**Four-axis SCARA robot arm, 20 kg**

**Who and why**
- Small assembly shops and machine builders, ordering from our catalogue, move parts too heavy for light robots between conveyors, fixtures and trays.

**Work**
- Payload 20 kg; the usual load is 5 kg
- Reach 1000 mm, and in to 270 mm from the shoulder axis
- Shoulder turns at least ±150°, tool at least ±300°
- Vertical stroke 450 mm, ending at least 50 mm below the mounting face
- Repeatability ±0.03 mm horizontally

**Pace**
- Each axis alone, at any load and height: shoulder 250°/s, elbow 400°/s, vertical 2 m/s, tool 1500°/s
- Stretched with 20 kg, shoulder and elbow, each alone, reach speed in 0.6 s
- A tool of 0.2 kg m² reaches its speed in 0.5 s

**Size**
- At most 90 kg, and 1200 mm above the mounting face
- Base within 300 x 320 mm, mating plugs apart

**Must fit**
- Stand: four M12 threads on a 200 mm square; a replacement robot must locate repeatably
- Tools: clamp on a round 25 mm h7 end, with a clear bore of at least 15 mm
- Our controller cabinet: 230 V, 1.5 kW, two machine cables
- At the outer arm: two 6 mm air lines at 0.5 MPa, eight inputs, eight outputs

**Surroundings and safety**
- Dry indoor use, IP20
- The robot's own lines must not snag on the cell
- The load stays up when power fails, and can be lowered by hand afterwards
- Moved to site by hoist, in one piece

**Making**
- 400 a year
- We are a machine builder. We can carry hard tooling for only a few large pieces, and fitters assemble each robot by hand.

---

**What 20 kg at one metre asks**

Stretched out, the load alone has 20 x 1.0² = 20 kg m² about the shoulder. I estimate 44 kg m² with both arms and the geared-up rotor. Reaching 250°/s (4.4 rad/s) in 0.6 s then takes 44 x 7.3 = 321 N m. The elbow sees about 9 kg m² and needs 105 N m. Weight tilts the shoulder bearing with about 450 N m. Lifting holds (20 + 3) x 9.81 = 226 N. The tool needs about 11 N m.

**Where the lift goes, and how the metre is split**

| Choice | Taken | Rejected, and why |
|---|---|---|
| Lift | shaft at the arm's end, 23 kg moving | lifting column: raises at least 30 kg of arms too, 490 N or more to hold |
| Arm lengths | 525 + 475 mm, inner radius 238 mm at 153° | 600 + 400 mm: 304 mm at the same angle, misses 270 |
| Joint gears | strain wave, 50 to 1 | planetary: one arcminute of play is 0.29 mm at the tool |
| Lift drive | ball screw beside a splined shaft | screw and spline on one shaft: the lift motor must follow every roll |
| Roll motor | fixed in the arm, turning the spline nut | riding on the shaft: its mass and cables move at 2 m/s |

**Two hollow joints**

Cables must pass through both pivots, so each joint has a hollow reducer with a frameless motor on the same axis. No belt stands between encoder and arm.

| Joint | Reducer, rated / peak | Motor | Needed at peak |
|---|---|---|---|
| Shoulder | size 40, 137 / 400 N m | 4.3 N m, 2333 rpm at 280°/s | 321 N m |
| Elbow | size 32, 76 / 216 N m | 2.4 N m, 3750 rpm at 450°/s | 105 N m |

The size 40 unit's crossed roller bearing allows about 850 N m of tilt. Both axes are vertical, so gravity doesn't turn them and they need no holding brake. The shoulder's ring, reducer and motor form one cartridge that drops into the base. The elbow drive stands the other way up, in the second arm.

**A screw beside the shaft**

The screw is 20 mm with 30 mm lead. At 2.4 m/s it turns 80 times a second; the motor turns at 6000 rpm through 32 and 40 teeth. With 517 mm between bearings and a core of about 17 mm, its whirling speed is about 200 turns a second. The nut must allow 20 mm x 4800 rpm = 96,000; many makes stop at 70,000, so its maker has to confirm this before release.

The screw stands 70 mm from the shaft. At the 870 N peak that offset gives 61 N m, which a long size 20 rail block takes (350 N m). An aluminium channel carries the rail and the screw's top bearing. The motor gives 290 N continuously, against 226 N needed. Its 2 N m brake holds 2 x 1.25 x 2π / 0.03 = 524 N.

The tool fixes the shaft's end at 25 mm, and the shaft keeps that size to its top. Its bore is 18 mm. One rotary spline nut guides it sideways; its middle is 582 mm above the tip at the bottom of the stroke.

**Roll through two belts**

Stages of 20 to 84 and 18 to 64 teeth give 14.9 to 1. A 200 W motor then gives 9 N m rated. The 18 N m peak pulls 18 / 0.051 = 353 N in the second belt, which is 20 mm wide. The tool turns more than a full circle, so a fixed tooth can't limit it; the controller does.

**Stopping a swinging arm**

At 280°/s the arms and 20 kg carry ½ x 39 x 4.9² = 470 J; the rotor adds a little. Padded, hardened teeth meet 1.5° beyond ±170° and ±153°. Their feet lie in pockets, so the castings take the blow and the screws only prevent tipping. Elastomer buffers stand 2 mm beyond each end of the lift.

**Castings at 400 a year**

| Pieces | Material | Process | What it asks of the shape |
|---|---|---|---|
| Base, front cover, both arms | A356 | sand casting, machined | draft, rounded corners, raised seats |
| Tall cover, nose cover | ABS | injection moulding | 3.7 and 2.5 mm walls, draft |
| Lids, panels, brackets, bearing retainer | steel DC01 | laser, some bent | flat blanks, clinched threads |
| Motor plates | steel S235 | laser, tapped | slots for belt tension |
| Joint ring, rotor shafts, idler shaft and housing, screw bearing housing, ring nut, spacer, stop collar | C45 | turning | round forms, few milled features |
| Motor housings, caps, neck | 6061-T6 | turning | seats on one axis |
| Screw and spline pulleys | 6061-T6 | turned from toothed bar | teeth without flanges |
| Carriage, bridge, pillar | 6061-T6 | milling; pillar from channel | open pockets |
| Stop teeth | C45 | milled, hardened | plain blocks |
| Cable bushes | acetal | turning | flared mouth |
| Cable tubes | 6061-T6 | sawn from tube | plain lengths |
| Circuit boards | FR4 | etched | flat, four holes |
| Buffers, stop pads | polyurethane rubber | moulded; one die-cut | no undercuts, or one side pin |

Die casting would need hard tools for four more pieces. I spend the hard tooling on the two covers. Reducers, motors, encoders, screw, rail, spline, belts, bearings and connectors are bought.

**Cables through both pivots**

Seven lines and an earth wire make a bundle about 22 mm across, inside fixed tubes of 25 mm bore. Clips hold it on both sides of each joint, so it twists between them. The hand's cable and air lines end at a socket and two unions in the second arm's tail. Nothing electrical flexes with the lift or roll. The user's own hand lines run outside, on brackets.

**Building it and getting back in**

1. Bolt the base down and drop in the shoulder cartridge.
2. Add the first arm and its neck.
3. Build the second arm on the bench. The carriage, run down, centres the spline unit and ball nut; run up, it centres the bridge.
4. Lower the second arm onto the neck and bolt it from below.
5. Draw the harness through, set the zeros and close the covers.

Every pulley is overhung. The lift belt comes out below once the nose cover, second roll belt and spline pulley are off; screw and pillar stay set. Changing the shoulder reducer means taking the arm off.

The robot travels folded, with pins in the shoulder's zero hole and the elbow's second hole, at 150°. By estimate its centre of mass then lies 180 mm ahead of the shoulder axis and 45 mm to the side, beyond the foot's edge at 120 mm. So it is bolted to a steel plate on a 1200 x 800 mm pallet, with that point over the pallet's middle. A lifting jig comes with it: a welded steel tube, 60 x 60 x 4 mm, on the four M10 threads. It rises behind the base and reaches over the tower. Of jig and plate, the model has only the jig's threads yet. Its own weight, an estimated 10 kg, draws the common centre of mass about 40 mm back, and its eye stands above that, so that the robot hangs upright. The robot's 755 N, 370 mm ahead of the tube, bend it with 280 N m, or about 19 N/mm², and pull each upper thread with 1 kN.

**Check against the brief**

| Target | Verdict |
|---|---|
| Reach, inner radius | met: 1000 and 238 mm |
| Shoulder, tool turn | met: ±170°, ±360° |
| Stroke | met: 450 mm, to 76 mm below the mounting face |
| Speeds with 5 kg | met: 280°/s, 450°/s, 1700°/s; neither 2.4 m/s nor the 2 m/s asked for, which still needs 20 mm x 4000 rpm = 80,000, is shown until the ball nut's speed is confirmed |
| Speeds with 20 kg | missed low in the stroke, see below |
| Time to speed | missed with 20 kg in about the lowest 140 mm, to be tested above; torques suffice on estimated inertias |
| Repeatability | to be tested |
| Mass, height | met: 77 kg, 1064 mm |
| Base | met: 240 x 279 mm with sockets |
| Stand and relocation | bolts met: four M12 on a 200 mm square; edge strip and pin holes provided, repeatability to be tested |
| Tool end | met: 25 mm h7, 18 mm bore |
| Supply | 230 V met; two machine cables met: one power and one signal receptacle; the four axes' rated loads at full speed add up to about 2.2 kW, so the 1.5 kW average is to be tested on a real cycle |
| Air and signals | met: two 6 mm unions for 1 MPa; 20 pins for 16 signals and two supply wires |
| IP20, no loose lines | lines met; IP20 to be tested |
| Power failure | holding met: 524 N against 226 N; lowering by hand missed until 24 V is back, as the button that frees the brake needs it; a 24 V battery in the base must then feed it, but only with both machine cables plugged in, as the controller shorts the lift motor's windings so that 20 kg sinks slowly, at a speed to be tested |
| Hoisting | to be tested: unbolted, the robot topples even when folded; it must stay bolted to its pallet until the jig carries it, and hang upright from the jig until the stand's bolts are tight; release waits for a trial lift with overload, as people could be hurt |

The shortfall comes from the spline nut, which allows about 210 N m. The elbow alone at 400°/s throws 20 kg outward with 20 x 6.98² x 0.475 = 463 N. At the bottom that is 270 N m, too much over the lowest 130 mm, or about 140 mm while it is still speeding up. The controller must hold 20 kg to 18 m/s² there, less if the load's centre hangs below the tip, and count both joints when they move together. The cure is a spline unit that allows 476 N x 0.582 m = 277 N m, the load while speeding up, plus 48 N m for each 100 mm that the load's centre hangs below the tip, and some for the shaft itself. Its thicker shaft, turned down to 25 mm at the tip, adds moving mass, and its wider nut needs the screw set further back than 70 mm.

Other trade-offs, of which I accept only those with nothing left open:
- At the bottom, 200 N sideways bends the shaft 3.8 mm; the frame's twist adds an estimated 2.3 mm.
- A full-speed run-on with 20 kg crushes the stop's seat by some millimetres. It then needs repair. That the stop holds the arm is still open: teeth, screws and reducer must be worked out for the 470 J before release.
- The upper lift buffer is 5 mm thick and must be renewed after a full-speed hit. With 20 kg that hit brings ½ x 23 x 2.4² = 66 J, but at the lower buffer's rate for its volume it takes only about 10 J. So it must become thicker, and the collar and its wire ring be checked for the blow. The lower one is 24 mm high, which costs 6 mm of tower: at 18 mm it would give 7.5 mm before metal meets and take an estimated 90 J, but a full fall with 20 kg brings 226 x 0.462 = 104 J. Pressed by the same share of its height, 10 mm, it takes 90 x 24 / 18 = 120 J, and 3.5 mm stay in reserve. Release waits for drop tests with margin over the whole fall, as people could be hurt.
- The pillar's first vibration is estimated near 100 Hz, close to the screw's 80 turns a second; to be tested.

Further open points, none of them yet in the model that follows:
- Brake battery: its capacity, charging and seat are to be worked out, and a loop that cuts it off when either machine cable is unplugged. Release waits for this, as people could be hurt.
- Spline unit: release waits for this too, as the brief's speeds depend on it.

design.py (build123d, millimetres) builds the pieces and their assembly, and ends with product, the parts list, where each made piece names the folder of its shop programs. Its other words: bodies: what moves as one, the first standing still; joins: how the copies of a body hold; joints: a tree, each at 0 in the pose drawn; stops: copies that meet at the end of a range; couples: gears, screws, belts and cables; cables: drawn only; order: each copy with the way it comes from, and how far; show: about six seconds of the product at work; stands: false if it is held, hung or bolted down; mounted: what a wall, door or bench holds; part_of: the larger machine; carries: the load of its use; yearly: how many are made in a year; spec: the ratings, loads, sizes and flows of such a product; drives: what moves each axis; tools: tool points with their payload. Part 1 of 5:

FILE: design.py
"""Four-axis SCARA robot, 20 kg payload, 1000 mm reach, 450 mm stroke."""
import functools
import math

from build123d import *


# Axes. Each link is drawn with x along it from its own joint, and z from the mounting face.
ARM1, ARM2, STROKE = 525, 475, 450
J1_RANGE, J2_RANGE, J4_RANGE = 170, 153, 360
AHEAD = -90  # the base looks toward -y
J1_POSE, J2_POSE, J3_POSE, J4_POSE = -46.5, 73, 241, -14  # J3 from the lower end of the stroke
OVERTRAVEL, OVERSWING = 2, 1.5  # from each end of J3's stroke to its buffer; degrees from J2's range to its stop

# Threads: pitch, clearance hole
PITCH = {3: 0.5, 4: 0.7, 5: 0.8, 6: 1, 8: 1.25, 10: 1.5, 12: 1.75}
CLEAR = {3: 3.4, 4: 4.5, 5: 5.5, 6: 6.6, 8: 9}
LEAD_IN = 0.5  # chamfer on seats and spigots
DRAFT, CAST_FILLET = 1.2, 4  # castings: degrees, inside corners
PILOT_PLAY, SLIP = 0.15, 0.02  # on the diameter of pilots; of dowels and rings that slide in
FLOAT, CLAMP_GAP = 0.4, 0.3  # on the diameter of what is aligned at assembly; by which a bearing ring stands out of its seat
CORD, GROOVE_W, GROOVE_H = 1.5, 2, 1.15  # O-ring and its face groove

# Base
FOOT, FOOT_R, FOOT_H, FOOT_EDGE = 240, 19, 24, 3  # side, corner, height, rounded edge
PAD, PAD_H = 62, 3  # corner pads under the foot
BOLT_PITCH, BOLT_L, BOLT_HOLE, BOLT_SEAT, SEAT_IN = 200, 45, 16, 23, 86  # bolt seats run outward from SEAT_IN
PIN_AT, PIN_D = (110, 64), 6  # pilot holes for the user's locating pins
STRIP_W, STRIP_Z, STRIP_Y = 150, (5, 21), -123.5  # machined reference strip
COLUMN_R, COLUMN_TOP, COVE = 100, 365, 6
BOX_BACK, BOX_TOP, BOX_FRONT, BOX_RELIEF, BOX_EDGE = 135, 386, 62, 104, 4
LIFT_HOLES, LIFT_THREAD = [(x, z) for x in (-88, 88) for z in (215, 355)], (10, 20)  # for the lifting jig, in the rear face
BASE_WALL, BASE_FLOOR, ROOM_TOP, ROOM_FRONT = 22, 30, 345, -65
ROOM_STEPS = ((140, 68), (250, 78))  # height and half width of the room behind the recesses
BASE_BORE, BASE_BORE_Z = 175.4, 333
DOOR_W, DOOR_Z, DOOR_Y, DOOR_GAP, DOOR_WALL = 128, (54, 238), -74, 2, 5  # front cover
DOOR_SCREWS = [(x, z) for x in (-56, 56) for z in (67, 146, 225)]
DOOR_SEAT, DOOR_CBORE = 5, 9
DOOR_WINDOW = (88, 156)
SIDE_X, SIDE_FLOOR, SIDE_Z, RECESS_X, RECESS_Y, RECESS_TOP = 90, 88.5, (32, 119), 85, (50, 118), 130
PLATE_SIZE, PLATE_AT, PLATE_SCREWS, SHEET = (88, 80), (5, 75), [(y, z) for y in (-35, 35) for z in (-31, 11)], 1.5
SIDE_WINDOW = (46, 56)
PANEL_SIZE, PANEL_Z, PANEL_T = (160, 170), 125, 2  # connector panel
PANEL_SCREWS = [(x, z) for x in (-73, 73) for z in (-77, 0, 77)]
HATCH_SIZE, HATCH_Z = (160, 110), 272  # battery cover
HATCH_SCREWS = [(x, z) for x in (-73, 73) for z in (-47, 47)]
PANEL_LAP = 16

# J1 ring
RING_H, RING_PCD, RING_N, RING_START, RING_EDGE = 19, 186, 16, 0, 1

# Dowels, and holes for the pins that set each joint's zero
DOWEL, DOWEL_HOLE, RING_DOWEL, OUTPUT_DOWEL = (4, 12), 8, 101.25, 15  # diameter and length; blind depth; angles
DOWEL_SLOT = 1  # between centres: the second dowel of a pair stands in a slot that points at the first
ZERO_PIN, J1_ZERO, J2_ZERO, J2_FOLDED = 6, (86, 13), (66, 165), 150  # radius and angle on the first arm; a second hole locks J2 for transport
J4_ZERO, J4_PIN = 43, 4

# Stops. Each hardened tooth stands on a foot that lies flush in a pocket of its link: the pocket takes the blow, and the screws keep the foot from tipping.
STOP_R, STOP_SCREW, STOP_CBORE = 120, 8, (14, 8.5)
POST = dict(plate=(30, 60, 16), tooth=(24, 13.6, 13), holes=[(0, -21), (0, 21)], flare=8.5)  # fixed J1 stop; its flanks meet the arm's tooth flat
POST_THREAD, SLEEVE_WALL, SLEEVE_H, SLEEVE_STRETCH = 24, (2, 5), 12, 0.2  # the sleeve's wall at its ends and on its flanks
J1_DOG = dict(plate=(62, 50, 8), tooth=(24, 12, 13), holes=[(x, y) for x in (-20, 20) for y in (-14.5, 14.5)])
DOG_BOSS = (58, 50, 427)  # in the first arm, for the threads of its screws
J2_BLOCK = dict(plate=(24, 50, 14), tooth=(24, 14, 18), holes=[(-3, -17.5), (-3, 17.5)])
PLATE_CORNER, TOOTH_CORNER, COUNTERSINK = 5, 1.5, 2.24  # a countersink is so many times its thread, ISO 10642
BLOCK_R, BLOCK_ANGLE, BLOCK_SEAT, STOP_PAD, PAD_WEB, PAD_SCREW = 91, 38, 532, 6, 4, 11  # moving J2 stop, the seat of its screws, and the pad round its tooth
BAR_R, BAR_H, BAR_SCREW, BAR_SEAT = (78.5, 93), 18, 11.5, 461  # fixed J2 stop, behind the neck, screwed from below
BAR_KEY, BAR_RELIEF, BAR_BOSS = (28, 20, 12), 0.5, (56, 458)  # its foot, which passes under the neck's rim, and the boss round it

# First arm
ARM_R, ARM_WAIST, ARM_LOW, ARM_TOP = 80, 74, 400, 480
ARM_WALL, ARM_FLOOR, DECK_Z = 18, 418, 466
BOSS_Z, HUB_D, HUB_SEAT, HUB_POCKET, PILOT_H = 389, 130, 398, 106, 2
TROUGH_END, POCKET_START, ARM_CORNER = 412, 446, 14
LID_X, LID_INSET, LID_CLEAR = (0, 119, 227, 335, 435), 8.5, 95
UNDER_X, UNDER_INSET, UNDER_START = (434, ARM1), 7, 424
RIB_X, RIB_T, RIB_TOP, LUG_Y = (120, 350), 14, 428, -26  # seats of the harness clips and earth lugs
NECK_R, NECK_FOOT_R, NECK_FLARE, NECK_TOP, NECK_HUB, NECK_SPIGOT = 75, 78, 14, 503.5, 108, (56, 4)

# Second arm frame. Half outlines are rows of x, y, corner radius.
FRAME_PLAN = [(562, 0, 300), (558, 41, 8), (470, 66.5, 400), (380, 77, 600), (128, 77, 18), (100, 86, 40), (-20, 86, 400), (-110, 77, 14)]
FRAME_ROOM = [(553, 0, 200), (550, 34, 8), (469, 54, 400), (380, 63.5, 600), (126, 63.5, 18), (98, 77, 40), (-20, 77, 400), (-102, 69, 8)]
FRAME_LOW, TAIL_LOW, TAIL_X, FLOOR_TOP, SEAT_Z, FRAME_HIGH = 511, 505, 124, 517.5, 519, 590
RIM_FRONT, RIM_SLOPE = 551, 2.7  # the rim rises toward the rear, degrees
COVER_SCREWS = [(x, s * y) for x, y in ((547, 35.5), (412, 65.5), (128, 69.5), (-98, 66)) for s in (-1, 1)]
COVER_BOSS, COVER_HOLE = 13, 5  # the holes take up the mouldings' shrinkage
COVER_SLOT = 6  # over all: the tall cover's holes at nose and tail are slots along the arm, under the screws' heads
# A thick deck and solid shoulders resist twist: a bench, and a haunch on it that follows the rim
BENCH_X, BENCH_Y, BENCH_TOP, BENCH_RELIEF = (30, 520), 80, 534, 76
BAY_X, BAY_Y = 381, 53  # before the pillar, the bench leaves a bay for the ball screw and the spline unit
HAUNCH_PLAN, HAUNCH_DROP = [(179, 80, 0), (179, 29.5, 6), (228, 29.5, 10), (258, 46, 10), (314, 46, 10), (324, BAY_Y + 1, 10), (519, BAY_Y + 1, 0), (519, 80, 0)], 6
CHANNEL_R, CHANNEL_TOP, WINDOW_X, WINDOW_CORNER, PULLEY_HOLE = 34.5, 524.5, 332, 11, 58  # J3's belt runs in a channel under the deck, which is open upward from the guide rail on
NOTCH_W, NOTCH_Z = 78, 540  # for the brake button and the hand's outlets
FRONT_HOLES, SIDE_HOLES = [(-9, 543), (9, 543)], [(x, z) for x in (140, 246) for z in (520, 549)] + [(404, 524), (420, 524)]  # M4, for the user's brackets

# Tall cover. Rows of x, y, corner radius at the rim, and how far the corner has moved in x and y at the top.
COVER_PLAN = [(559.5, 0, 150, -6, 0), (557, 26, 5, -6, -4.6), (537, 29, 13, -6, -4.6), (524, 48, 8, -6, -5), (475, 62, 200, -2, -9), (440, 67, 9, 0, -12), (425, 57.5, 9, 0, -13), (403, 57.5, 9, 0, -13),
              (389, 73, 9, 0, -14), (178, 74.5, 12, 0, -15), (158, 61.5, 12, 0, -16), (114, 61.5, 12, 0, -16), (88, 83, 30, 0, -17), (-20, 83, 300, 0, -17), (-74, 77.5, 12, 8, -17), (-87, 56, 8, 8, -13), (-107, 54, 6, 8, -13)]
COVER_SPAN = (548, 1074)  # heights of these two outlines
CROWN, CROWN_AXIS = [(566, 906), (558, 971), (550, 996), (538, 1015), (518, 1033), (475, 1049), (420, 1058), (340, 1064), (290, 1065)], 846  # x, z along the roof, which is turned about this height
STEP = [(329, 1100, 0), (305, 876, 65), (-130, 855, 0)]  # x, z, radius of the rear step
COVER_WALL, COVER_EDGE, COVER_FLANGE, COVER_PAD = 3.7, 4, 3, 9
COVER_BLEND = 2  # inside, between roof and walls
COVER_TOP = 1064  # a small flat for the sprue

# Nose cover
NOSE_PLAN = [(553, 0, 300), (551, 27, 3), (534, 29, 5), (531, 43, 5), (470, 60, 300), (380, 69, 600), (140, 69, 12), (140, 38, 4), (102, 38, 25)]  # its tongue under the J3 motor
KEEL_PLAN = [(570, 62, 0), (478, 62, 50), (250, 17, 16)]  # the deep part, round the roll belt; its tail is full enough for the pinion
NOSE_LOW, TRAY_LOW, NOSE_WALL, NOSE_DRAFT, NOSE_RING = 478, 501, 2.5, 1.5, (70, 11)  # the ring stands round the shaft
NOSE_EARS, NOSE_SCREWS = [(542, -35), (542, 35)], [(x, y) for x in (153, 322) for y in (-56, 56)]
NOSE_BOSS, NOSE_CBORE = 13, 8.6
NOSE_BLEND = 1.3  # in the corners between its floors and walls

# Shaft
SHAFT_D, SHAFT_BORE, TIP_LOW = 25, 18, -76  # tip's height at the lower end of the stroke
FLAT_AT, FLAT_L, FLAT_DEPTH = (8, 27), 10, 1
COLLAR_D, COLLAR_H, COLLAR_Z, COLLAR_SLIT, COLLAR_TURN = 39, 21, 65, 1.5, 97
COLLAR_R, COLLAR_PITCH, COLLAR_SEAT, COLLAR_CBORE = 16.2, 6.5, 6, 6
BUFFER_D, BUFFER_BORE, BUFFER_H = 37, 24.6, 5
RING_WIRE, RING_GAP, RING_GROOVE, COLLAR_RECESS = 2, 4, 1.1, (27.1, 2.5)  # DIN 7993 A25 backs the collar, whose recess keeps it in its groove

UP = (Align.CENTER, Align.CENTER, Align.MIN)
DOWN = (Align.CENTER, Align.CENTER, Align.MAX)

# Shoulder and elbow drives. Each is drawn with its reducer's seat on z = 0, the output above and the motor below.
J1 = dict(size=40, ratio=50, rated=137, peak=400, od=175, flange=14, pcd=158, m=6, body=140, depth=40, out_z=30, low=-48, bore=46, shaft=55, out_d=118, out_pcd=88, in_d=64, in_pcd=55,
          torque=4.3, stator=115, stack=25, winding=6.5, gap_d=87, rotor=72, rim=2.8, barrel=146, tail=127, flange_seal=144, out_seal=104, lead=49, lead_angle=235, cap_turn=0)
J2 = dict(size=32, ratio=50, rated=76, peak=216, od=147, flange=11, pcd=132, m=5, body=115, depth=32.5, out_z=25, low=-39.5, bore=36, shaft=44, out_d=97, out_pcd=72, in_d=54, in_pcd=45,
          torque=2.4, stator=100, stack=15, winding=6, gap_d=75, rotor=62, rim=2.5, barrel=122, tail=112, flange_seal=119, out_seal=85, lead=47, lead_angle=20, cap_turn=120)
REDUCER_N, INPUT_N, INPUT_THREAD, OUTPUT_PROUD, AIR_GAP, MAGNET_OVER = 12, 6, 6.2, 3, 0.6, 2
MOTOR_FLANGE, STACK_GAP, WALL_GAP, END_WALL, CAP_PILOT = 8, 11, 22, 11, 1.5
PHASE_PLUG, PHASE_EAR, PHASE_AT, MOTOR_EARTH = (14, 28, 10), (19, 8, 2), (37.5, 75), (42, -65)  # on the end wall, under the winding: radius, and angle from the socket
M12_FINE, SOCKET_IN, SOCKET_OUT, CABLE_PLUG = (12, 1), 7, 12, (15, 40, 8)  # M12 x 1 connectors: the socket behind and before its shoulder; the plug's diameter, length and thread
ROTOR_BORE, ROTOR_PILOT, ROTOR_SEAT, ROTOR_CBORE, ROTOR_STEP, TAIL_SHOULDER, TAIL_LIP = 30, 3, 10.5, 7.4, 4, 37.2, 43
ENCODER_D, ENCODER_H, ENCODER_HUB, ENCODER_PCD, DISC_BORE, DISC_H = 60, 10, 42, 54, 34, 14.5
CAP_D, CAP_BORE, CAP_H, CAP_ROOM, CAP_PCD, CAP_LEAD = 77, 63, 34, 27, 70, (25, 270)
HEAD_PLUG, HEAD_PLUG_IN, HEAD_PLUG_AT = (4, 12, 6), 4, (25.5, 330)  # the plug of the socket's leads, in the back of the encoder's head
TUBE_D, TUBE_WALL, TUBE_L, GLUE = 28, 1.5, 195, 0.05
BUSH_D, BUSH_L, BUSH_FLANGE, BUSH_GUIDE, BUSH_FLARE = 40, 12, (55, 3), (28.4, 8), 5
BUSH_PLAY, BUSH_SCREWS, BUSH_THREAD = 0.2, [(0, -24), (0, 24)], 7
TIGHT, SNUG = 0.03, 0.01  # interference of dowels and plugs; of inner rings, k5
CLIP_12, CLIP_25 = (11.5, 1, 1.1, 17), (23.9, 1.2, 1.3, 30)  # DIN 471: groove, clip's thickness, groove's width, clip's outside
TAIL_BEARING, SHAFT_BEARING, SCREW_BEARING, TOP_BEARING = (35, 47, 7, 38.8), (25, 42, 13, 30.3), (12, 28, 8, 17.1), (12, 21, 5, 14.9)  # bore, outside, width, inner ring
PINION_BEARING, IDLER_BEARING, RACEWAY = (12, 32, 10, 18.4), (12, 28, 8, 17.1), 0.6
J1_SEAT, J2_SEAT = COLUMN_TOP - J1["flange"], SEAT_Z + J2["flange"]
J1_OUT, J2_OUT = J1_SEAT + J1["out_z"], J2_SEAT - J2["out_z"]

# Belts: HTD pitch, width, back, pitch line over the land, half a tooth; the pulley's face, and its groove's diameter, depth and tip radius
HTD5 = dict(pitch=5, width=15, back=1.17, land=0.57, tooth=[(0.58, 1.94), (1.07, 1.6), (1.44, 0.97), (1.55, 0)], face=16.6, groove=3.2, depth=2.2, tip=0.48)
HTD3 = dict(pitch=3, width=15, back=0.8, land=0.38, tooth=[(0.35, 1.15), (0.65, 0.94), (0.88, 0.55), (0.95, 0)], face=16.4, groove=2, depth=1.3, tip=0.26)
GROOVE_FLARE = 6  # degrees on each flank, ISO 13050 type H
LIFT_BELT = dict(HTD5, teeth=142, large=40, small=32, z=514.5)
ROLL_BELT = dict(HTD5, width=20, face=21.6, teeth=123, large=64, small=18, z=494)
MOTOR_BELT = dict(HTD3, teeth=100, large=84, small=20, z=551)
PULLEY_FLANGE, PULLEY_HUB = 1.2, 6

# Ball spline, carriage and ball screw. Heights at the lower end of the stroke.
SPLINE_LOW, SPLINE_L, SPLINE_D, SPLINE_PCD = 471, 71, 56, 47
RACE_D, RACE_LOW, RACE_FLANGE, RACE_SEAT, RACE_PCD, RACE_BOSS = 66, 489, (86, 8), 525, 75, 84
GROOVE_R, GROOVE_AT, GROOVE_LOW, GROOVE_N = 1.5, 13, 90, 4  # the grooves run out at the shaft's top, where the nut goes on
CUP_LOW, CUP_HUB, CUP_FACE, CUP_ROOM, CUP_BORE = 467, 62, 22, 70, 28  # pulley round the spline nut's lower end
CUSHION, CUSHION_NOTCH = (58, 74, 0, 24), 9.5  # lower buffer: it gives 13.5 before the ball nut and the guide block run out of room
CARRIAGE_NOSE, CARRIAGE_W, CARRIAGE_DECK, CARRIAGE_LIP = 15, 58, 3, 39  # the deck over the ball nut lies so far under the bearing's top
CARRIAGE_TOP = RACE_SEAT + RACE_FLANGE[1] + CUSHION[3] + OVERTRAVEL + CARRIAGE_NOSE  # of its bearing
CHEEK, CHEEK_CORNER, CARRIAGE_BACK = (3.5, 10, 39), 4.5, 6.5  # cheeks: thickness, height, end from the shaft; their inside corners; back plate
CARRIAGE_TAB, TAB_ROOT = (44, 53), (12.5, 33)  # the back plate's lower end: width and depth; its thick root: thickness and depth
RETAINER, RETAINER_PCD, RETAINER_GAP = (58, 39.4, 2), 50, 0.1
SHAFT_L, SHAFT_NUT, SCREW_NUT = 660, (38, 32, 7, 8.2, 5), (22, 17, 4, 5.4, 3)  # self-locking nuts on the sizes of DIN 981 KM5 and KM1: across, face, body, over all, slot
SCREW_X, SCREW_D, LEAD, SCREW_LOW, SCREW_SHOULDER, SCREW_TOP = 405, 20, 30, 488, 528.5, 1045.5
BALL_NUT, BALL_FLANGE, BALL_PCD = (39, 37), (60, 46, 10), 50  # the flange is cut square
POT_FLANGE, POT_W, POT_D, POT_LIP = (98, 8), 44, 38, (24, 2.2)  # housing of the screw's fixed bearings: its flange spans the channel, cut to a width; its lip's bore and thickness
POT_SCREWS, POT_DOWELS = [(x, y) for x in (-10, 10) for y in (-42, 42)], [(0, -43), (0, 43)]
POT_THREAD, POT_RELIEF = (30, 1), (30.4, 1.5)
RING_NUT_BORE, RING_NUT_SPIGOT, RING_NUT_SLOT = 23.5, (27.6, 0.8), (3, 1.5)
BELL_ROOM, BELL_WEB, BELL_HUB, BELL_LOW, SCREW_KEY = 52, 3.1, 24, 496, (4, 12, 2.5)  # the screw's pulley is a bell round that housing; key: width, length, depth in the screw

# Pillar, guide rail and bridge. The pillar is a channel that opens toward the ball screw.
PILLAR_X, PILLAR_Z, PILLAR_W, PILLAR_LEG, PILLAR_WEB, PILLAR_CORNER = (327.5, 379), (539, 1040), 98, 14, 9.5, 2
PILLAR_EDGE, PILLAR_THREAD, PILLAR_CBORE = 10.5, 16, (11, 7)
RAIL_X, RAIL_LOW, RAIL_L, RAIL_FIRST, RAIL_PITCH, RAIL_N = 335.5, 490, 566, 55, 60, 9
RAIL, RAIL_WAIST, RAIL_HOLE, RAIL_CBORE = (20, 17.5), (14.6, 7, 12), 6, (9.5, 8.5)  # profile rail 20; its waist's width, start and end
GUIDE, GUIDE_STEEL, GUIDE_GAP, GUIDE_PITCH, GUIDE_THREAD, GUIDE_Z = (92.2, 44, 30), 65.2, 4.6, (50, 32), 6, -22  # its long block, whose middle lies GUIDE_Z from the carriage's top
BRIDGE_H, BRIDGE_ARCH, BRIDGE_CBORE = 10.5, 5, (11.5, 3.5)
BRIDGE_PLAN = [(17, 12, 12), (-24, 49, 8), (-74.5, 49, 3), (-74.5, 35, 2), (-36, 35, 8)]  # from the screw's axis

# Intermediate shaft and the two motors
IDLER_D, IDLER_FLANGE, IDLER_FLATS, IDLER_SPAN, IDLER_WAIST, IDLER_SCREW, IDLER_SLOT, SLIDE = 38, (68, 4), 40, (507, 539), 25, 27, 6, 2
IDLER_END, IDLER_COLLAR, IDLER_KEY = 10, (16, 1), (3, 14, 1.8)
SERVO_SIDE, SERVO_SPIGOT, SERVO_PCD, SERVO_FLANGE, SERVO_SHAFT_L = 60, (50, 3), 70, 7, 30  # 60 mm servo flange
LIFT_MOTOR, ROLL_MOTOR = dict(length=135, shaft=14, z=541), dict(length=114, shaft=11, z=570)
MOTOR_PLATE, MOTOR_POSTS, POST_W, POST_IN, POST_STOCK = (68, 120, 5), [(x, y) for x in (-22, 22) for y in (-51, 51)], 14, 44, 2

# Brackets, boards and sockets
BRACKET_W, BRACKET_T, BRACKET_X, BRACKET_TOE, BRACKET_TOP = 84, 3, -98, -76, 715
TAB_L, TAB_CLIP, ARM_EARTH = 28, 17, (90, -48)  # the tabs that clamp the harness on each joint's axis; the second arm's earth screw
BRACKET_SCREWS = [(-84, -30), (-84, 30)]
BUTTON_Y, OUTLET_Y, OUTLET_Z, SOCKET_HOLE = 9, (-9, -27, 27), 558, 12.2  # in the bracket's back: the brake button; the hand's socket and its two air unions
STAY_W, STAY_Z, STAY_LOW, STAY_SCREWS = 56, 180, 146, [(-16, 156), (16, 156)]
PLUG_Z, PLUG_X, PLUG_HOLE, PLUG_FLANGE, PLUG_PITCH, INLET_AT, EARTH_AT = 108, 34, 31, 42, 32, [(-14, 70), (14, 70)], (-50, 70)
JUNCTION, JUNCTION_AT, BATTERY_BOARD, BATTERY_AT, BOARD_T, BOARD_EDGE, STANDOFF = (46, 76), (-47, 0), (50, 50), (33, 0), 1.6, 4.5, (4.2, 8)
JUNCTION_PLUGS, BATTERY_PLUG_X = dict(signal=(-9, 0), elbow=(15, -16), lift=(15, 19), roll=(15, 1), button=(-9, -19)), 12
HOLDER, HOLDER_AT, HOLDER_STUDS, CELL = (58, 50, 15), (-30, 0), [(0, -30), (0, 30)], (14.3, 50.3, 15.5)
CONTACT_T, CONTACT_W, CONTACT_ROOM, CONTACT_PRESS = 0.3, 5, 1.5, 0.3  # leaf contacts of the cell holder
CLIP_BORE, CLIP_BAND, CLIP_Y, CLIP_LEG = 22, (2.3, 12), 18, (24, 1.6)  # P-clip: band with its rubber, the screw's place, the closed legs
CLIP_Z = CLIP_BORE / 2 + CLIP_BAND[0]
CLINCH = {3: (4.2, 6.3, 1.5), 4: (5.4, 7.9, 2), 5: (6.4, 8.7, 2)}  # self-clinching nuts: hole, body, height
LUG_PALM, LUG_BARREL, LUG_END = (4.3, 8, 0, 1.6), (4.2, 7), 14  # ring terminal
WASHER_5, WASHER_12 = (5.3, 10, 0, 1), (13, 24, 0, 2.5)  # ISO 7089


def tan(degrees):
    return math.tan(math.radians(degrees))


def polar(r, degrees):
    return r * math.cos(math.radians(degrees)), r * math.sin(math.radians(degrees))


def bolt_circle(pcd, n, start=0):
    return [polar(pcd / 2, start + k * 360 / n) for k in range(n)]


def drill_depth(d, thread):
    """Blind holes are drilled three pitches deeper than their thread."""
    return thread + 3 * PITCH[d]


def tapped(d, thread):
    """A blind tapped hole, down from each current location."""
    Cylinder(d / 2, thread, align=DOWN, mode=Mode.SUBTRACT)
    Cylinder((d - PITCH[d]) / 2, drill_depth(d, thread), align=DOWN, mode=Mode.SUBTRACT)


def sunk(d, depth):
    """A flat-bottomed hole, down from each current location."""
    Cylinder(d / 2, depth, align=DOWN, mode=Mode.SUBTRACT)


def facing(point, normal):
    """A location at the point whose z looks along the normal."""
    return Plane(origin=point, z_dir=normal).location


def under(x, y, z):
    """A location whose z looks down."""
    return Location((x, y, z), (180, 0, 0))


def outline(rows, plane=Plane.XY):
    """A face through rows of x, y and corner radius."""
    with BuildSketch() as sketch:
        Polygon(*[r[:2] for r in rows], align=None)
        for x, y, r in rows:
            if r:
                fillet(sketch.vertices().sort_by_distance((x, y, 0))[0], r)
    face = sketch.face()
    return plane * (face if face.normal_at().Z > 0 else -face)


def both_sides(half):
    """A half outline, completed about the x axis."""
    return [r[:3] for r in half] + [(r[0], -r[1], r[2]) for r in half[::-1] if r[1]]


def inset(rows, wall, least=0.5):
    """An anticlockwise outline, moved inward by the wall; its corners keep the least radius."""
    moved = []
    for before, (x, y, r), after in zip(rows[-1:] + rows, rows, rows[1:] + rows[:1]):
        a, b = Vector(x - before[0], y - before[1]).normalized(), Vector(after[0] - x, after[1] - y).normalized()
        way = Vector(-a.Y - b.Y, a.X + b.X) * (wall / (1 + a.dot(b)))
        moved.append((x + way.X, y + way.Y, r and max(r - math.copysign(1, a.cross(b).Z) * wall, least)))
    return moved


def level(z):
    return Plane.XY.offset(z)


def faces_at(part, place, axis=Axis.Z):
    """The flat faces that lie across the axis at this place."""
    return part.faces().filter_by(axis).filter_by_position(axis, place - 0.01, place + 0.01)


def drafted(rows, z0, z1, draft):
    """An outline at z0, drawn to z1 with draft: it narrows on the way."""
    with BuildPart() as body:
        face = outline(rows, level(z0))
        extrude(face if z1 > z0 else -face, abs(z1 - z0), taper=draft)
    return body.part


def oblong(w, h, r, x=0, y=0):
    return [(x + a * w / 2, y + b * h / 2, r) for a, b in ((1, -1), (1, 1), (-1, 1), (-1, -1))]


def contour(rows):
    """Rows of diameter, z and chamfer, as the corners of a turned contour."""
    points = []
    for k, (d, z, *c) in enumerate(rows):
        if not c or not c[0]:
            points.append((d, z))
            continue
        for other in (rows[k - 1], rows[(k + 1) % len(rows)]):
            way = Vector((other[0] - d) / 2, other[1] - z).normalized() * c[0]
            points.append((d + 2 * way.X, z + way.Y))
    return points


def half_section(rows):
    """The face that is turned about z, from rows of diameter, z and chamfer."""
    return Face(Wire.make_polygon([(d / 2, 0, z) for d, z in contour(rows)]))


def o_ring_groove(bore):
    """A face groove, down from the current location."""
    ring = Solid.make_cylinder((bore + CORD + GROOVE_W) / 2, GROOVE_H) - Solid.make_cylinder((bore + CORD - GROOVE_W) / 2, GROOVE_H)
    add(ring.translate((0, 0, -GROOVE_H)), mode=Mode.SUBTRACT)


def stop_pocket(plate):
    """The pocket that keys a stop's plate, down from the current location."""
    w, h, t = plate
    add(Solid.extrude(outline(oblong(w + PILOT_PLAY, h + PILOT_PLAY, PLATE_CORNER)), (0, 0, -t)), mode=Mode.SUBTRACT)


def flat_plate(rows, t, holes=()):
    """A sheet on z = 0 with round holes: x, y, diameter."""
    with BuildPart() as plate:
        extrude(outline(rows), t, dir=(0, 0, 1))
        for x, y, d in holes:
            with Locations((x, y, t)):
                sunk(d, t)
    return plate.part


# Base

def drawn_sideways(rows, half, draft=DRAFT):
    """An outline in y and z that narrows both ways along x, as the base is drawn from the sand."""
    slim = inset(rows, half * tan(draft))
    with BuildPart() as body:
        loft([outline(slim, Plane.YZ.offset(-half)), outline(rows, Plane.YZ), outline(slim, Plane.YZ.offset(half))], ruled=True)
    return body.part


def side_recess():
    """The flat for the side plate, and the deeper recess that frees the rear bolt, on the +x side."""
    (low, high), (front, back), out = SIDE_Z, RECESS_Y, COLUMN_R + COVE + 1
    rise = (RECESS_TOP - high) * (out - SIDE_FLOOR) / (COLUMN_R - SIDE_FLOOR)
    with BuildPart() as recess:
        loft([outline([(-70, low, 0), (front + 5, low, 0), (front + 5, high, 0), (-70, high, 0)], Plane.YZ.offset(SIDE_FLOOR)),
              outline([(-71, low - 1, 0), (front + 6, low - 1, 0), (front + 6, high + rise, 0), (-71, high + rise, 0)], Plane.YZ.offset(out))], ruled=True)
        add(recess.part.intersect(Pos(0, 0, RECESS_TOP) * Solid.make_box(out, 200, 200).translate((0, -100, -200))), mode=Mode.REPLACE)
        deep = [(front, FOOT_H + 1.5, 0), (back, FOOT_H + 1.5, 0), (back, RECESS_TOP + 0.5, 3), (front, RECESS_TOP + 0.5, 3)]
        loft([outline(deep, Plane.YZ.offset(RECESS_X)), outline(inset(deep, -1), Plane.YZ.offset(out))], ruled=True)
    return recess.part


@functools.cache
def base_skin(stock=0):
    """The base's outside; with stock, as it is cast."""
    half, crest = FOOT / 2, FOOT / 2 * tan(DRAFT)
    back, top = BOX_BACK + stock + crest, BOX_TOP + stock + crest
    with BuildPart() as foot:
        add(drawn_sideways([(-half - crest, -stock - crest, 0), (half + crest, -stock - crest, 0), (half + crest, FOOT_H + crest + 0.5, FOOT_EDGE + crest), (-half - crest, FOOT_H + crest + 0.5, FOOT_EDGE + crest)], half + 1))
        extrude(outline(oblong(FOOT, FOOT + 2 * crest + 1, FOOT_R), level(-10)), 50, mode=Mode.INTERSECT)
    with BuildPart() as column:
        extrude(outline([(COLUMN_R, -COLUMN_R, COLUMN_R - 0.01), (COLUMN_R, back + 1, 0), (-COLUMN_R, back + 1, 0), (-COLUMN_R, -COLUMN_R, COLUMN_R - 0.01)], level(-10)), top + 20)
        step, low = COLUMN_TOP + stock + crest, -stock - crest
        add(drawn_sideways([(-half, low, 0), (back, low, 0), (back, top, 0), (BOX_FRONT - stock - crest, top, 0), (BOX_FRONT - stock - crest, step, 0), (-half, step, 0)], half + 1), mode=Mode.INTERSECT)
    with BuildPart() as skin:
        add([foot.part, column.part])
        with BuildSketch(Plane.XZ) as cove:
            Polygon((COLUMN_R - 1, FOOT_H - 2), (COLUMN_R + COVE, FOOT_H - 2), (COLUMN_R + COVE, FOOT_H + 0.5), (COLUMN_R + COVE / 3, FOOT_H + COVE / 2), (COLUMN_R - 1, FOOT_H + 2 * COVE), align=None)
            fillet(cove.vertices().sort_by_distance((COLUMN_R + COVE / 3, FOOT_H + COVE / 2, 0))[0], COVE)
        revolve(axis=Axis.Z)
        add([side_recess(), mirror(side_recess(), Plane.YZ, mode=Mode.PRIVATE)], mode=Mode.SUBTRACT)
        for side in (-1, 1):  # pads for the side plates
            pad = oblong(*PLATE_SIZE, 8, *PLATE_AT)
            loft([outline(pad, Plane.YZ.offset(side * (SIDE_FLOOR - 8))), outline(inset(pad, 0.4), Plane.YZ.offset(side * SIDE_X))], ruled=True)
        strip = [(STRIP_Y - stock / 2 - crest * bool(stock), STRIP_Z[0], 0), (-half + 4, STRIP_Z[0], 0), (-half + 4, STRIP_Z[1], 0), (STRIP_Y - stock / 2 - crest * bool(stock), STRIP_Z[1], 0)]
        add(drawn_sideways(strip, STRIP_W / 2))
    return skin.part


def base_room():
    """The hollow of the base, narrower behind the side recesses and the front cover."""
    back, r, z = BOX_BACK - BASE_WALL, COLUMN_R - BASE_WALL, BASE_FLOOR
    with BuildPart() as room:
        for top, half in ROOM_STEPS:
            extrude(outline([(half, ROOM_FRONT, half - 30), (half, back, 8), (-half, back, 8), (-half, ROOM_FRONT, half - 30)], level(z)), top - z)
            z = top
        extrude(outline([(r, -r, r - 0.01), (r, back, 8), (-r, back, 8), (-r, -r, r - 0.01)], level(z)), ROOM_TOP - z)
        fillet(room.faces().sort_by(Axis.Z)[0].edges(), CAST_FILLET)
    return room.part


def base_windows():
    """Each opening: its outline, the plane at the room's wall, and the way out."""
    back, door_z = BOX_BACK - BASE_WALL, sum(DOOR_Z) / 2
    rear = [(oblong(w - 2 * PANEL_LAP, h - 2 * PANEL_LAP, 8, 0, z), Plane.XZ.offset(9 - back), (0, 1, 0)) for (w, h), z in ((PANEL_SIZE, PANEL_Z), (HATCH_SIZE, HATCH_Z))]
    sides = [(oblong(*SIDE_WINDOW, 8, *PLATE_AT), Plane.YZ.offset(s * (ROOM_STEPS[0][1] - 4)), (s, 0, 0)) for s in (-1, 1)]
    return [(oblong(*DOOR_WINDOW, 8, 0, door_z), Plane.XZ.offset(-ROOM_FRONT - 12), (0, -1, 0)), *rear, *sides]


REAR_SCREWS = [(x, PANEL_Z + z) for x, z in PANEL_SCREWS] + [(x, HATCH_Z + z) for x, z in HATCH_SCREWS]
BOLTS = [(x, y) for x in (-BOLT_PITCH / 2, BOLT_PITCH / 2) for y in (-BOLT_PITCH / 2, BOLT_PITCH / 2)]
SEAT_W, SEAT_R = 32, 4
POST_AT = Pos(0, STOP_R, BOX_TOP) * Rot(0, 0, 90)


def make_base():
    with BuildPart() as base:
        add(base_skin(3))
        add(base_room(), mode=Mode.SUBTRACT)
        for rows, plane, way in base_windows():
            extrude(outline(rows, plane), 60, dir=way, mode=Mode.SUBTRACT)
        # underside: four pads
        split(bisect_by=Plane.XY)
        Box(FOOT - 2 * PAD, 2 * FOOT, PAD_H, align=UP, mode=Mode.SUBTRACT)
        Box(2 * FOOT, FOOT - 2 * PAD, PAD_H, align=UP, mode=Mode.SUBTRACT)
        with Locations(*[(x, y, FOOT_H + 8) for x, y in BOLTS]):
            sunk(BOLT_HOLE, 2 * FOOT_H)
        with Locations(*[(s * PIN_AT[0], PIN_AT[1], FOOT_H + 4) for s in (-1, 1)]):
            sunk(PIN_D, 2 * FOOT_H)
        for x, y in BOLTS:  # bolt seats, milled from the side
            with BuildSketch(Plane.YZ.offset(math.copysign(SEAT_IN, x))):
                with Locations((y, BOLT_SEAT + SEAT_R)):
                    SlotOverall(SEAT_W, 2 * SEAT_R)
            extrude(amount=math.copysign(FOOT / 4, x), mode=Mode.SUBTRACT)
        # top: seat of the ring, and the rear box
        split(bisect_by=level(BOX_TOP), keep=Keep.BOTTOM)
        split(bisect_by=Plane.XZ.offset(-BOX_BACK))
        extrude(outline([(-FOOT, COLUMN_TOP, 0), (BOX_FRONT, COLUMN_TOP, BOX_EDGE), (BOX_FRONT, BOX_TOP + 5, 0), (-FOOT, BOX_TOP + 5, 0)], Plane.YZ), FOOT, both=True, mode=Mode.SUBTRACT)
        fillet(base.faces().sort_by(Axis.Z)[-1].edges(), BOX_EDGE)
        with Locations((0, 0, BOX_TOP)):
            sunk(2 * BOX_RELIEF, BOX_TOP - COLUMN_TOP)
            sunk(BASE_BORE, BOX_TOP - BASE_BORE_Z)
        with Locations(*[(x, y, COLUMN_TOP) for x, y in bolt_circle(RING_PCD, RING_N, RING_START)]):
            tapped(5, 13)
        with Locations((*polar(RING_PCD / 2, RING_DOWEL), COLUMN_TOP)):
            sunk(DOWEL[0] - TIGHT, DOWEL_HOLE)
        with Locations(POST_AT):  # the slot for the stop post runs right across the box's wall
            Box(2 * POST["plate"][0], POST["plate"][1] + PILOT_PLAY, POST["plate"][2], align=DOWN, mode=Mode.SUBTRACT)
            with Locations(*[(x, y, -POST["plate"][2]) for x, y in POST["holes"]]):
                tapped(STOP_SCREW, POST_THREAD)
        # front: recess of the cover, and the reference strip
        with Locations((0, DOOR_Y, sum(DOOR_Z) / 2)):
            Box(FOOT, 40, DOOR_Z[1] - DOOR_Z[0] + 2 * DOOR_GAP, align=(Align.CENTER, Align.MAX, Align.CENTER), mode=Mode.SUBTRACT)
        with Locations(*[facing((x, DOOR_Y, z), (0, -1, 0)) for x, z in DOOR_SCREWS]):
            tapped(4, 8)
        split(bisect_by=Plane.XZ.offset(-STRIP_Y), keep=Keep.BOTTOM)
        # rear face and side pads
        with Locations(*[facing((x, BOX_BACK, z), (0, 1, 0)) for x, z in REAR_SCREWS]):
            tapped(4, 9)
        with Locations(*[facing((x, BOX_BACK, z), (0, 1, 0)) for x, z in LIFT_HOLES]):
            tapped(*LIFT_THREAD)
        for s in (-1, 1):
            with Locations(*[facing((s * SIDE_X, PLATE_AT[0] + y, PLATE_AT[1] + z), (s, 0, 0)) for y, z in PLATE_SCREWS]):
                tapped(4, 9)
    return base.part


DOOR_H = DOOR_Z[1] - DOOR_Z[0]
DOOR_HOLES = [(x, z - sum(DOOR_Z) / 2) for x, z in DOOR_SCREWS]


def door_hollow(stock):
    with BuildPart() as hollow:
        add(drafted(inset(oblong(DOOR_WINDOW[0] + 4, DOOR_WINDOW[1] + 4, 8), (3 - stock) * tan(2 * DRAFT)), -stock, COLUMN_R + DOOR_Y, 2 * DRAFT))
        with Locations((0, 0, DOOR_Y)):
            Cylinder(COLUMN_R - DOOR_WALL, DOOR_H, rotation=(90, 0, 0), mode=Mode.INTERSECT)
        fillet(hollow.faces().sort_by(Axis.Z)[-1].edges(), 3)
    return hollow.part


def front_cover_blank(stock=0):
    """Back on z = 0, the column's curve above it."""
    rise, rows = COLUMN_R + DOOR_Y, oblong(DOOR_W, DOOR_H, 4)
    with BuildPart() as cover:
        add(drafted(inset(rows, -stock * tan(DRAFT)), -stock, rise + 1, DRAFT))
        with Locations((0, 0, DOOR_Y)):
            Cylinder(COLUMN_R, 2 * DOOR_H, rotation=(90, 0, 0), mode=Mode.INTERSECT)
        add(door_hollow(stock), mode=Mode.SUBTRACT)
    return cover.part


def make_front_cover():
    with BuildPart() as cover:
        add(front_cover_blank())
        with Locations(*[(x, y, DOOR_SEAT) for x, y in DOOR_HOLES]):
            sunk(CLEAR[4], DOOR_SEAT)
            Cylinder(DOOR_CBORE / 2, 20, align=UP, mode=Mode.SUBTRACT)
    return cover.part


SIDE_PLATE = dict(rows=oblong(*PLATE_SIZE, 8), t=SHEET, holes=[(y, z, CLEAR[4]) for y, z in PLATE_SCREWS])


def make_side_plate():
    return flat_plate(**SIDE_PLATE)


RING_PROFILE = [(2 * COLUMN_R, 0, LEAD_IN), (2 * COLUMN_R, RING_H, RING_EDGE), (J1["body"] + GLUE, RING_H, LEAD_IN), (J1["body"] + GLUE, 0, LEAD_IN)]

RING_ZERO = polar(J1_ZERO[0], J1_ZERO[1] + AHEAD)


def make_j1_ring():
    with BuildPart() as ring:
        revolve(half_section(RING_PROFILE), Axis.Z)
        with Locations(*[(x, y, RING_H) for x, y in bolt_circle(RING_PCD, RING_N, RING_START)]):
            sunk(CLEAR[5], RING_H)
        with Locations(*[under(x, y, 0) for x, y in bolt_circle(J1["pcd"], REDUCER_N)]):
            tapped(6, 11)  # for the reducer
        with Locations(under(*polar(RING_PCD / 2, RING_DOWEL), 0)):
            sunk(DOWEL[0] + SLIP, DOWEL_HOLE)
        with Locations((*RING_ZERO, RING_H)):
            sunk(ZERO_PIN, RING_H)
    return ring.part


# Stops

def tooth_rows(tooth, flare=0, ends=0, flanks=0):
    """A tooth's outline, which widens away from the joint; ends and flanks: what is added to it."""
    x, y = tooth[0] / 2 + ends, tooth[1] / 2 + flanks / math.cos(math.radians(flare))
    return [(a * x, b * (y + a * x * tan(flare)), TOOTH_CORNER + ends) for a, b in ((1, -1), (1, 1), (-1, 1), (-1, -1))]


def stop_block(plate, tooth, holes, flare=0, hole=CLEAR[STOP_SCREW]):
    """The plate lies under z = 0, the tooth stands on it; x points away from the joint."""
    with BuildPart() as block:
        extrude(outline(oblong(*plate[:2], PLATE_CORNER)), plate[2], dir=(0, 0, -1))
        extrude(outline(tooth_rows(tooth, flare)), tooth[2])
        with Locations(*holes):
            sunk(hole, plate[2])
    return block.part


def make_stop_post():
    with BuildPart() as post:
        add(stop_block(**POST))
        with Locations(*POST["holes"]):
            sunk(*STOP_CBORE)
    return post.part


def make_post_sleeve():
    with BuildPart() as sleeve:
        extrude(outline(tooth_rows(POST["tooth"], POST["flare"], *SLEEVE_WALL)), SLEEVE_H)
        extrude(outline(tooth_rows(POST["tooth"], POST["flare"], -SLEEVE_STRETCH, -SLEEVE_STRETCH)), SLEEVE_H, mode=Mode.SUBTRACT)
    return sleeve.part


def make_j1_stop():
    with BuildPart() as dog:
        add(stop_block(**J1_DOG))
        with Locations(*J1_DOG["holes"]):
            Cone(0, COUNTERSINK * STOP_SCREW / 2, COUNTERSINK * STOP_SCREW / 2, align=DOWN, mode=Mode.SUBTRACT)
    return dog.part


def make_j2_stop_block():
    """Its plate is tapped, for screws from inside the frame."""
    with BuildPart() as block:
        add(stop_block(**J2_BLOCK, hole=STOP_SCREW))
        with Locations(PAD_SEAT):
            tapped(4, 8)
    return block.part


PAD_SEAT, PAD_HALF = facing((J2_BLOCK["tooth"][0] / 2, 0, PAD_SCREW), (1, 0, 0)), J2_BLOCK["tooth"][1] / 2 + STOP_PAD


def make_j2_stop_pad():
    """Covers both flanks of the tooth; the web between them takes the screw."""
    length, width, high = J2_BLOCK["tooth"]
    half = [(-length / 2, width / 2, 0), (length / 2, width / 2, TOOTH_CORNER), (length / 2, -width / 2, TOOTH_CORNER), (-length / 2, -width / 2, 0)]
    with BuildPart() as pad:
        extrude(outline(half + [(-length / 2, -PAD_HALF, 0), (length / 2 + PAD_WEB, -PAD_HALF, 1), (length / 2 + PAD_WEB, PAD_HALF, 1), (-length / 2, PAD_HALF, 0)]), high)
        with Locations(PAD_SEAT * Pos(0, 0, PAD_WEB)):
            sunk(CLEAR[4], PAD_WEB)
    return pad.part


BAR_MIDDLE = sum(BAR_R) / 2
BAR_SCREWS = [polar(BAR_MIDDLE, s * BAR_SCREW) for s in (-1, 1)]


def bar_outline():
    """A sector about the elbow; the pad meets each end flat."""
    half = 180 - J2_RANGE - OVERSWING
    apex = PAD_HALF / math.sin(math.radians(half))
    with BuildSketch() as sketch:
        Circle(BAR_R[1])
        Circle(BAR_R[0], mode=Mode.SUBTRACT)
        Polygon((apex, 0), *[(apex + BAR_R[1], s * BAR_R[1] * tan(half)) for s in (-1, 1)], align=None, mode=Mode.INTERSECT)
        fillet(sketch.vertices().filter_by(lambda v: abs(v.Y) > 1), TOOTH_CORNER)
    return sketch.face()


BAR_FOOT = oblong(*BAR_KEY[:2], PLATE_CORNER, BAR_MIDDLE)


def make_j2_stop_bar():
    with BuildPart() as bar:
        extrude(outline(BAR_FOOT, level(-BAR_RELIEF)), BAR_KEY[2] - BAR_RELIEF, dir=(0, 0, -1))
        extrude(bar_outline(), BAR_H, dir=(0, 0, 1))
        extrude((bar_outline() & outline(BAR_FOOT)).face(), BAR_RELIEF, dir=(0, 0, -1))
        with Locations(*[(x, y, BAR_H) for x, y in BAR_SCREWS]):
            sunk(STOP_SCREW, BAR_H)
    return bar.part


# First arm

WAIST_R = ((ARM1 / 2) ** 2 + ARM_WAIST ** 2 - ARM_R ** 2) / (2 * (ARM_R - ARM_WAIST))  # the sides' arcs touch both ends


def arm_half_width(x):
    return ARM_WAIST + WAIST_R - math.sqrt(WAIST_R ** 2 - (x - ARM1 / 2) ** 2)


def arm_outline(less, z=0):
    """The arm's waisted outline, so much inside that of its underside."""
    r = ARM_R - less
    x, y = Vector(ARM1 / 2, ARM_WAIST + WAIST_R).normalized().X * r, Vector(ARM1 / 2, ARM_WAIST + WAIST_R).normalized().Y * r
    with BuildLine(level(z)) as line:
        ThreePointArc((x, y), (-r, 0), (x, -y))
        ThreePointArc((x, -y), (ARM1 / 2, less - ARM_WAIST), (ARM1 - x, -y))
        ThreePointArc((ARM1 - x, -y), (ARM1 + r, 0), (ARM1 - x, y))
        ThreePointArc((ARM1 - x, y), (ARM1 / 2, ARM_WAIST - less), (x, y))
    return Face(line.wire())


def arm_part(less, z, x0, x1, r):
    """The stretch of that outline between two places along the arm, its cut corners rounded."""
    with BuildSketch() as sketch:
        add(arm_outline(less))
        with Locations(((x0 + x1) / 2, 0)):
            Rectangle(x1 - x0, 4 * ARM_R, mode=Mode.INTERSECT)
        fillet([v for v in sketch.vertices() if min(abs(v.X - x0), abs(v.X - x1)) < 0.01], r)
    return level(z) * sketch.face()


def arm_skin(stock=0):
    low, high = ARM_LOW - stock, ARM_TOP + stock
    with BuildPart() as skin:
        loft([arm_outline(-stock * tan(DRAFT), low), arm_outline((high - ARM_LOW) * tan(DRAFT), high)], ruled=True)
        with Locations((0, 0, low)):
            Cone(ARM_R - 0.2 - (ARM_LOW - BOSS_Z) * tan(DRAFT), ARM_R - 0.2, ARM_LOW - BOSS_Z, align=DOWN)
        with Locations((0, 0, BOSS_Z - stock)):
            Cone(HUB_D / 2 + stock, HUB_D / 2 + stock * 1.2, BOSS_Z - J1_OUT + PILOT_H, align=DOWN) if stock else Cylinder(HUB_D / 2, BOSS_Z - J1_OUT + PILOT_H, align=DOWN)
    return skin.part

def arm_room(stock=0, beyond=1):
    """The trough under the lid, the pocket under the elbow, and the passage between them."""
    far = 2 * ARM_R
    with BuildPart() as room:
        extrude(arm_part(ARM_WALL, ARM_FLOOR, -far, TROUGH_END, ARM_CORNER), ARM_TOP + beyond - ARM_FLOOR)
        fillet(room.faces().sort_by(Axis.Z)[0].edges(), CAST_FILLET)
        extrude(arm_part(ARM_WALL, ARM_LOW - beyond, POCKET_START, ARM1 + far, ARM_CORNER), DECK_Z - stock - ARM_LOW + beyond)
        fillet(room.edges().filter_by_position(Axis.Z, DECK_Z - stock - 0.1, DECK_Z - stock + 0.1), CAST_FILLET)
        extrude(outline(oblong(ARM_R, DECK_Z - ARM_FLOOR - 8, 2 * CAST_FILLET, 0, (DECK_Z + ARM_FLOOR) / 2 - 4), Plane.YZ.offset(TROUGH_END - 8)), POCKET_START - TROUGH_END + 16)
        with Locations((0, 0, ARM_FLOOR)):
            Cylinder(HUB_POCKET / 2, ARM_FLOOR - HUB_SEAT - stock, align=DOWN)
        with Locations(*[(x, 0, ARM_FLOOR) for x in RIB_X]):
            Box(RIB_T, far, RIB_TOP + stock - ARM_FLOOR, align=UP, mode=Mode.SUBTRACT)
        extrude(outline(oblong(*DOG_BOSS[:2], 2 * CAST_FILLET, STOP_R), level(ARM_FLOOR)), DOG_BOSS[2] - ARM_FLOOR, mode=Mode.SUBTRACT)
        with Locations((*BAR_PIN, BAR_BOSS[1])):
            Cylinder(BAR_BOSS[0] / 2, DECK_Z - BAR_BOSS[1], align=UP, mode=Mode.SUBTRACT)
    return room.part


LID_SCREWS = [(LID_INSET - ARM_R, 0)] + [(x, s * (arm_half_width(x) - LID_INSET)) for x in LID_X for s in (-1, 1)]
UNDER_SCREWS = [(ARM1 + ARM_R - UNDER_INSET, 0)] + [(x, s * (arm_half_width(x) - UNDER_INSET)) for x in UNDER_X for s in (-1, 1)]
BAR_AT = Pos(ARM1, 0, ARM_TOP) * Rot(0, 0, BLOCK_ANGLE + 180)
BAR_PIN, *BAR_HOLES = [tuple((BAR_AT * Pos(x, y)).position)[:2] for x, y in [(BAR_MIDDLE, 0), *BAR_SCREWS]]
BAR_POCKET = (*BAR_KEY[:2], BAR_KEY[2] + BAR_RELIEF)
J1_DOWEL, J2_DOWEL = [polar(j["out_pcd"] / 2, OUTPUT_DOWEL) for j in (J1, J2)]
DECK_SEAT, CLIP_SEAT = 90, (LUG_Y, 32)


def make_first_arm():
    with BuildPart() as arm:
        add(arm_skin())
        add(arm_room(stock=2), mode=Mode.SUBTRACT)
        # shoulder: pilot over the reducer's output, seal, screws and the cable bush
        with Locations(under(0, 0, J1_OUT - PILOT_H)):
            sunk(J1["out_d"] + PILOT_PLAY, PILOT_H)
            sunk(J1["shaft"] + 5, 2 * PILOT_H)
        with Locations(under(0, 0, J1_OUT)):
            o_ring_groove(J1["out_seal"])
        with Locations((0, 0, ARM_FLOOR)):
            sunk(HUB_POCKET - 2, ARM_FLOOR - HUB_SEAT)
            sunk(BUSH_D, ARM_FLOOR - J1_OUT)
        with Locations(*[(x, y, HUB_SEAT) for x, y in bolt_circle(J1["out_pcd"], REDUCER_N)]):
            sunk(CLEAR[6], HUB_SEAT - J1_OUT)
        with Locations(*[(x, y, HUB_SEAT) for x, y in BUSH_SCREWS]):
            tapped(3, BUSH_THREAD)
        with Locations((*J1_DOWEL, HUB_SEAT)):
            sunk(DOWEL[0] - TIGHT, HUB_SEAT - J1_OUT)
        with Locations((*polar(*J1_ZERO), ARM_FLOOR)):
            sunk(ZERO_PIN, ARM_FLOOR - ARM_LOW)
        # elbow: pilot of the neck, its screws and dowel, and the way for the zero pin
        with Locations((ARM1, 0, ARM_TOP)):
            sunk(NECK_SPIGOT[0] + PILOT_PLAY, ARM_TOP - DECK_Z)
            with PolarLocations(J2["out_pcd"] / 2, REDUCER_N):
                sunk(CLEAR[5], ARM_TOP - DECK_Z)
            with Locations(J2_DOWEL):
                sunk(DOWEL[0] + SLIP, ARM_TOP - DECK_Z)
            with Locations(polar(*J2_ZERO)):
                sunk(CLEAR[6], ARM_TOP - DECK_Z + 2)
        with Locations((ARM1, 0, DECK_Z)):
            sunk(DECK_SEAT, 5)
        # lid, underside cover, stops, harness clips and earth lugs
        with Locations(*[(x, y, ARM_TOP) for x, y in LID_SCREWS]):
            tapped(4, 10)
        with Locations(*[under(x, y, ARM_LOW) for x, y in UNDER_SCREWS]):
            tapped(4, 10)
        with Locations(*[under(x, y, ARM_LOW) for x, y in BAR_HOLES]):
            sunk(CLEAR[STOP_SCREW], ARM_TOP - ARM_LOW)
            sunk(STOP_CBORE[0], BAR_SEAT - ARM_LOW)
        with Locations(BAR_AT * Pos(BAR_MIDDLE, 0, 0)):
            stop_pocket(BAR_POCKET)
        with Locations(under(STOP_R, 0, ARM_LOW)):
            stop_pocket(J1_DOG["plate"])
            with Locations(*J1_DOG["holes"]):
                sunk(STOP_SCREW, DOG_BOSS[2] - ARM_LOW)
        with BuildSketch(level(RIB_TOP)):
            with Locations(*[(x, sum(CLIP_SEAT) / 2) for x in RIB_X]):
                SlotCenterToCenter(CLIP_SEAT[1] - CLIP_SEAT[0], 20, rotation=90)
        extrude(amount=5, mode=Mode.SUBTRACT)
        with Locations(*[(x, CLIP_Y, RIB_TOP) for x in RIB_X]):
            tapped(5, 8)
        with Locations(*[(x, LUG_Y, RIB_TOP) for x in RIB_X]):
            tapped(4, 8)
    return arm.part


def lid_outline():
    with BuildSketch() as sketch:
        add(arm_outline((ARM_TOP - ARM_LOW) * tan(DRAFT) + 0.5))
        with Locations((ARM1, 0)):
            Circle(LID_CLEAR, mode=Mode.SUBTRACT)
        with Locations((LID_X[-1] + 10, 0)):
            Rectangle(ARM1, 4 * ARM_R, align=(Align.MIN, Align.CENTER), mode=Mode.SUBTRACT)
        fillet(sketch.vertices().filter_by(lambda v: abs(v.X - LID_X[-1] - 10) < 0.01), 3)
    return sketch.face()


def make_arm_lid():
    with BuildPart() as lid:
        extrude(lid_outline(), SHEET, dir=(0, 0, 1))
        with Locations(*[(x, y, SHEET) for x, y in LID_SCREWS]):
            sunk(CLEAR[4], SHEET)
    return lid.part


def make_underside_cover():
    with BuildPart() as cover:
        extrude(arm_part(1, 0, UNDER_START, 2 * ARM1, 5), SHEET, dir=(0, 0, 1))
        with Locations(*[(x, y, SHEET) for x, y in UNDER_SCREWS]):
            sunk(CLEAR[4], SHEET)
    return cover.part


NECK_H, NECK_FACE = NECK_TOP - ARM_TOP, J2_OUT - ARM_TOP
NECK_OUTSIDE = [(NECK_SPIGOT[0], -NECK_SPIGOT[1], LEAD_IN), (NECK_SPIGOT[0], 0), (2 * NECK_FOOT_R, 0), (2 * NECK_FOOT_R, 1.5), (2 * NECK_R + 2, NECK_FLARE / 2.5), (2 * NECK_R, NECK_FLARE), (2 * NECK_R, NECK_H, LEAD_IN),
                (NECK_HUB, NECK_H), (NECK_HUB, NECK_FACE + PILOT_H, LEAD_IN)]
NECK_INSIDE = [(J2["out_d"] + PILOT_PLAY, NECK_FACE + PILOT_H, LEAD_IN), (J2["out_d"] + PILOT_PLAY, NECK_FACE), (J2["shaft"] + 5, NECK_FACE), (J2["shaft"] + 5, NECK_FACE - PILOT_H), (BUSH_D, NECK_FACE - PILOT_H), (BUSH_D, -NECK_SPIGOT[1], LEAD_IN)]


def make_elbow_neck():
    with BuildPart() as neck:
        revolve(half_section(NECK_OUTSIDE + NECK_INSIDE), Axis.Z)
        with Locations((0, 0, NECK_FACE)):
            o_ring_groove(J2["out_seal"])
            with PolarLocations(J2["out_pcd"] / 2, REDUCER_N):
                sunk(CLEAR[5], NECK_FACE)
            with Locations(J2_DOWEL):
                sunk(DOWEL[0] - TIGHT, NECK_FACE)
        with Locations((*polar(*J2_ZERO), NECK_H)):
            sunk(ZERO_PIN, NECK_H)
        with Locations(*[under(x, y, -NECK_SPIGOT[1]) for x, y in BUSH_SCREWS]):
            tapped(3, BUSH_THREAD)
    return neck.part


BUSH_OUTSIDE = [(BUSH_FLANGE[0], BUSH_FLANGE[1], LEAD_IN), (BUSH_FLANGE[0], 0), (BUSH_D - BUSH_PLAY, 0), (BUSH_D - BUSH_PLAY, -BUSH_L, 2 * LEAD_IN)]
BUSH_INSIDE = [(BUSH_GUIDE[0], -BUSH_L, LEAD_IN), (BUSH_GUIDE[0], BUSH_GUIDE[1] - BUSH_L), (TUBE_D - 2 * TUBE_WALL, BUSH_GUIDE[1] - BUSH_L), (TUBE_D - 2 * TUBE_WALL, BUSH_FLANGE[1], BUSH_FLARE)]


def make_cable_bush():
    with BuildPart() as bush:
        revolve(half_section(BUSH_OUTSIDE + BUSH_INSIDE), Axis.Z)
        with Locations(*[(x, y, BUSH_FLANGE[1]) for x, y in BUSH_SCREWS]):
            sunk(CLEAR[3], BUSH_FLANGE[1])
    return bush.part


# Second arm

def pitch_r(belt, pulley):
    return belt[pulley] * belt["pitch"] / (2 * math.pi)


def centres(belt):
    """The distance between the pulleys at which the belt is taut."""
    r1, r2, c = pitch_r(belt, "large"), pitch_r(belt, "small"), belt["teeth"] * belt["pitch"] / 3
    for _ in range(20):
        a = math.asin((r1 - r2) / c)
        c = (belt["teeth"] * belt["pitch"] - r1 * (math.pi + 2 * a) - r2 * (math.pi - 2 * a)) / (2 * math.cos(a))
    return round(c, 2)


IDLER_X = ARM2 - centres(ROLL_BELT)
ROLL_X = IDLER_X - centres(MOTOR_BELT)
LIFT_X = SCREW_X - centres(LIFT_BELT)
LEDGES = [(LIFT_X, LIFT_MOTOR["z"] - MOTOR_PLATE[2]), (ROLL_X, ROLL_MOTOR["z"] - MOTOR_PLATE[2])]
LEG_Y = (PILLAR_W - PILLAR_LEG) / 2
PILLAR_SCREWS = [(x, s * LEG_Y) for x in (PILLAR_X[0] + PILLAR_EDGE, PILLAR_X[1] - PILLAR_EDGE) for s in (-1, 1)]
PILLAR_DOWELS = [(sum(PILLAR_X) / 2, s * LEG_Y) for s in (-1, 1)]
RACE_SCREWS = bolt_circle(RACE_PCD, 6, 30)
BLOCK_AT = Rot(0, 0, BLOCK_ANGLE) * under(BLOCK_R, 0, TAIL_LOW)
BLOCK_HOLES = [tuple((BLOCK_AT * Pos(x, y)).position)[:2] for x, y in J2_BLOCK["holes"]]
ELBOW_ZEROS = [polar(J2_ZERO[0], J2_ZERO[1] - turn) for turn in (0, J2_FOLDED)]
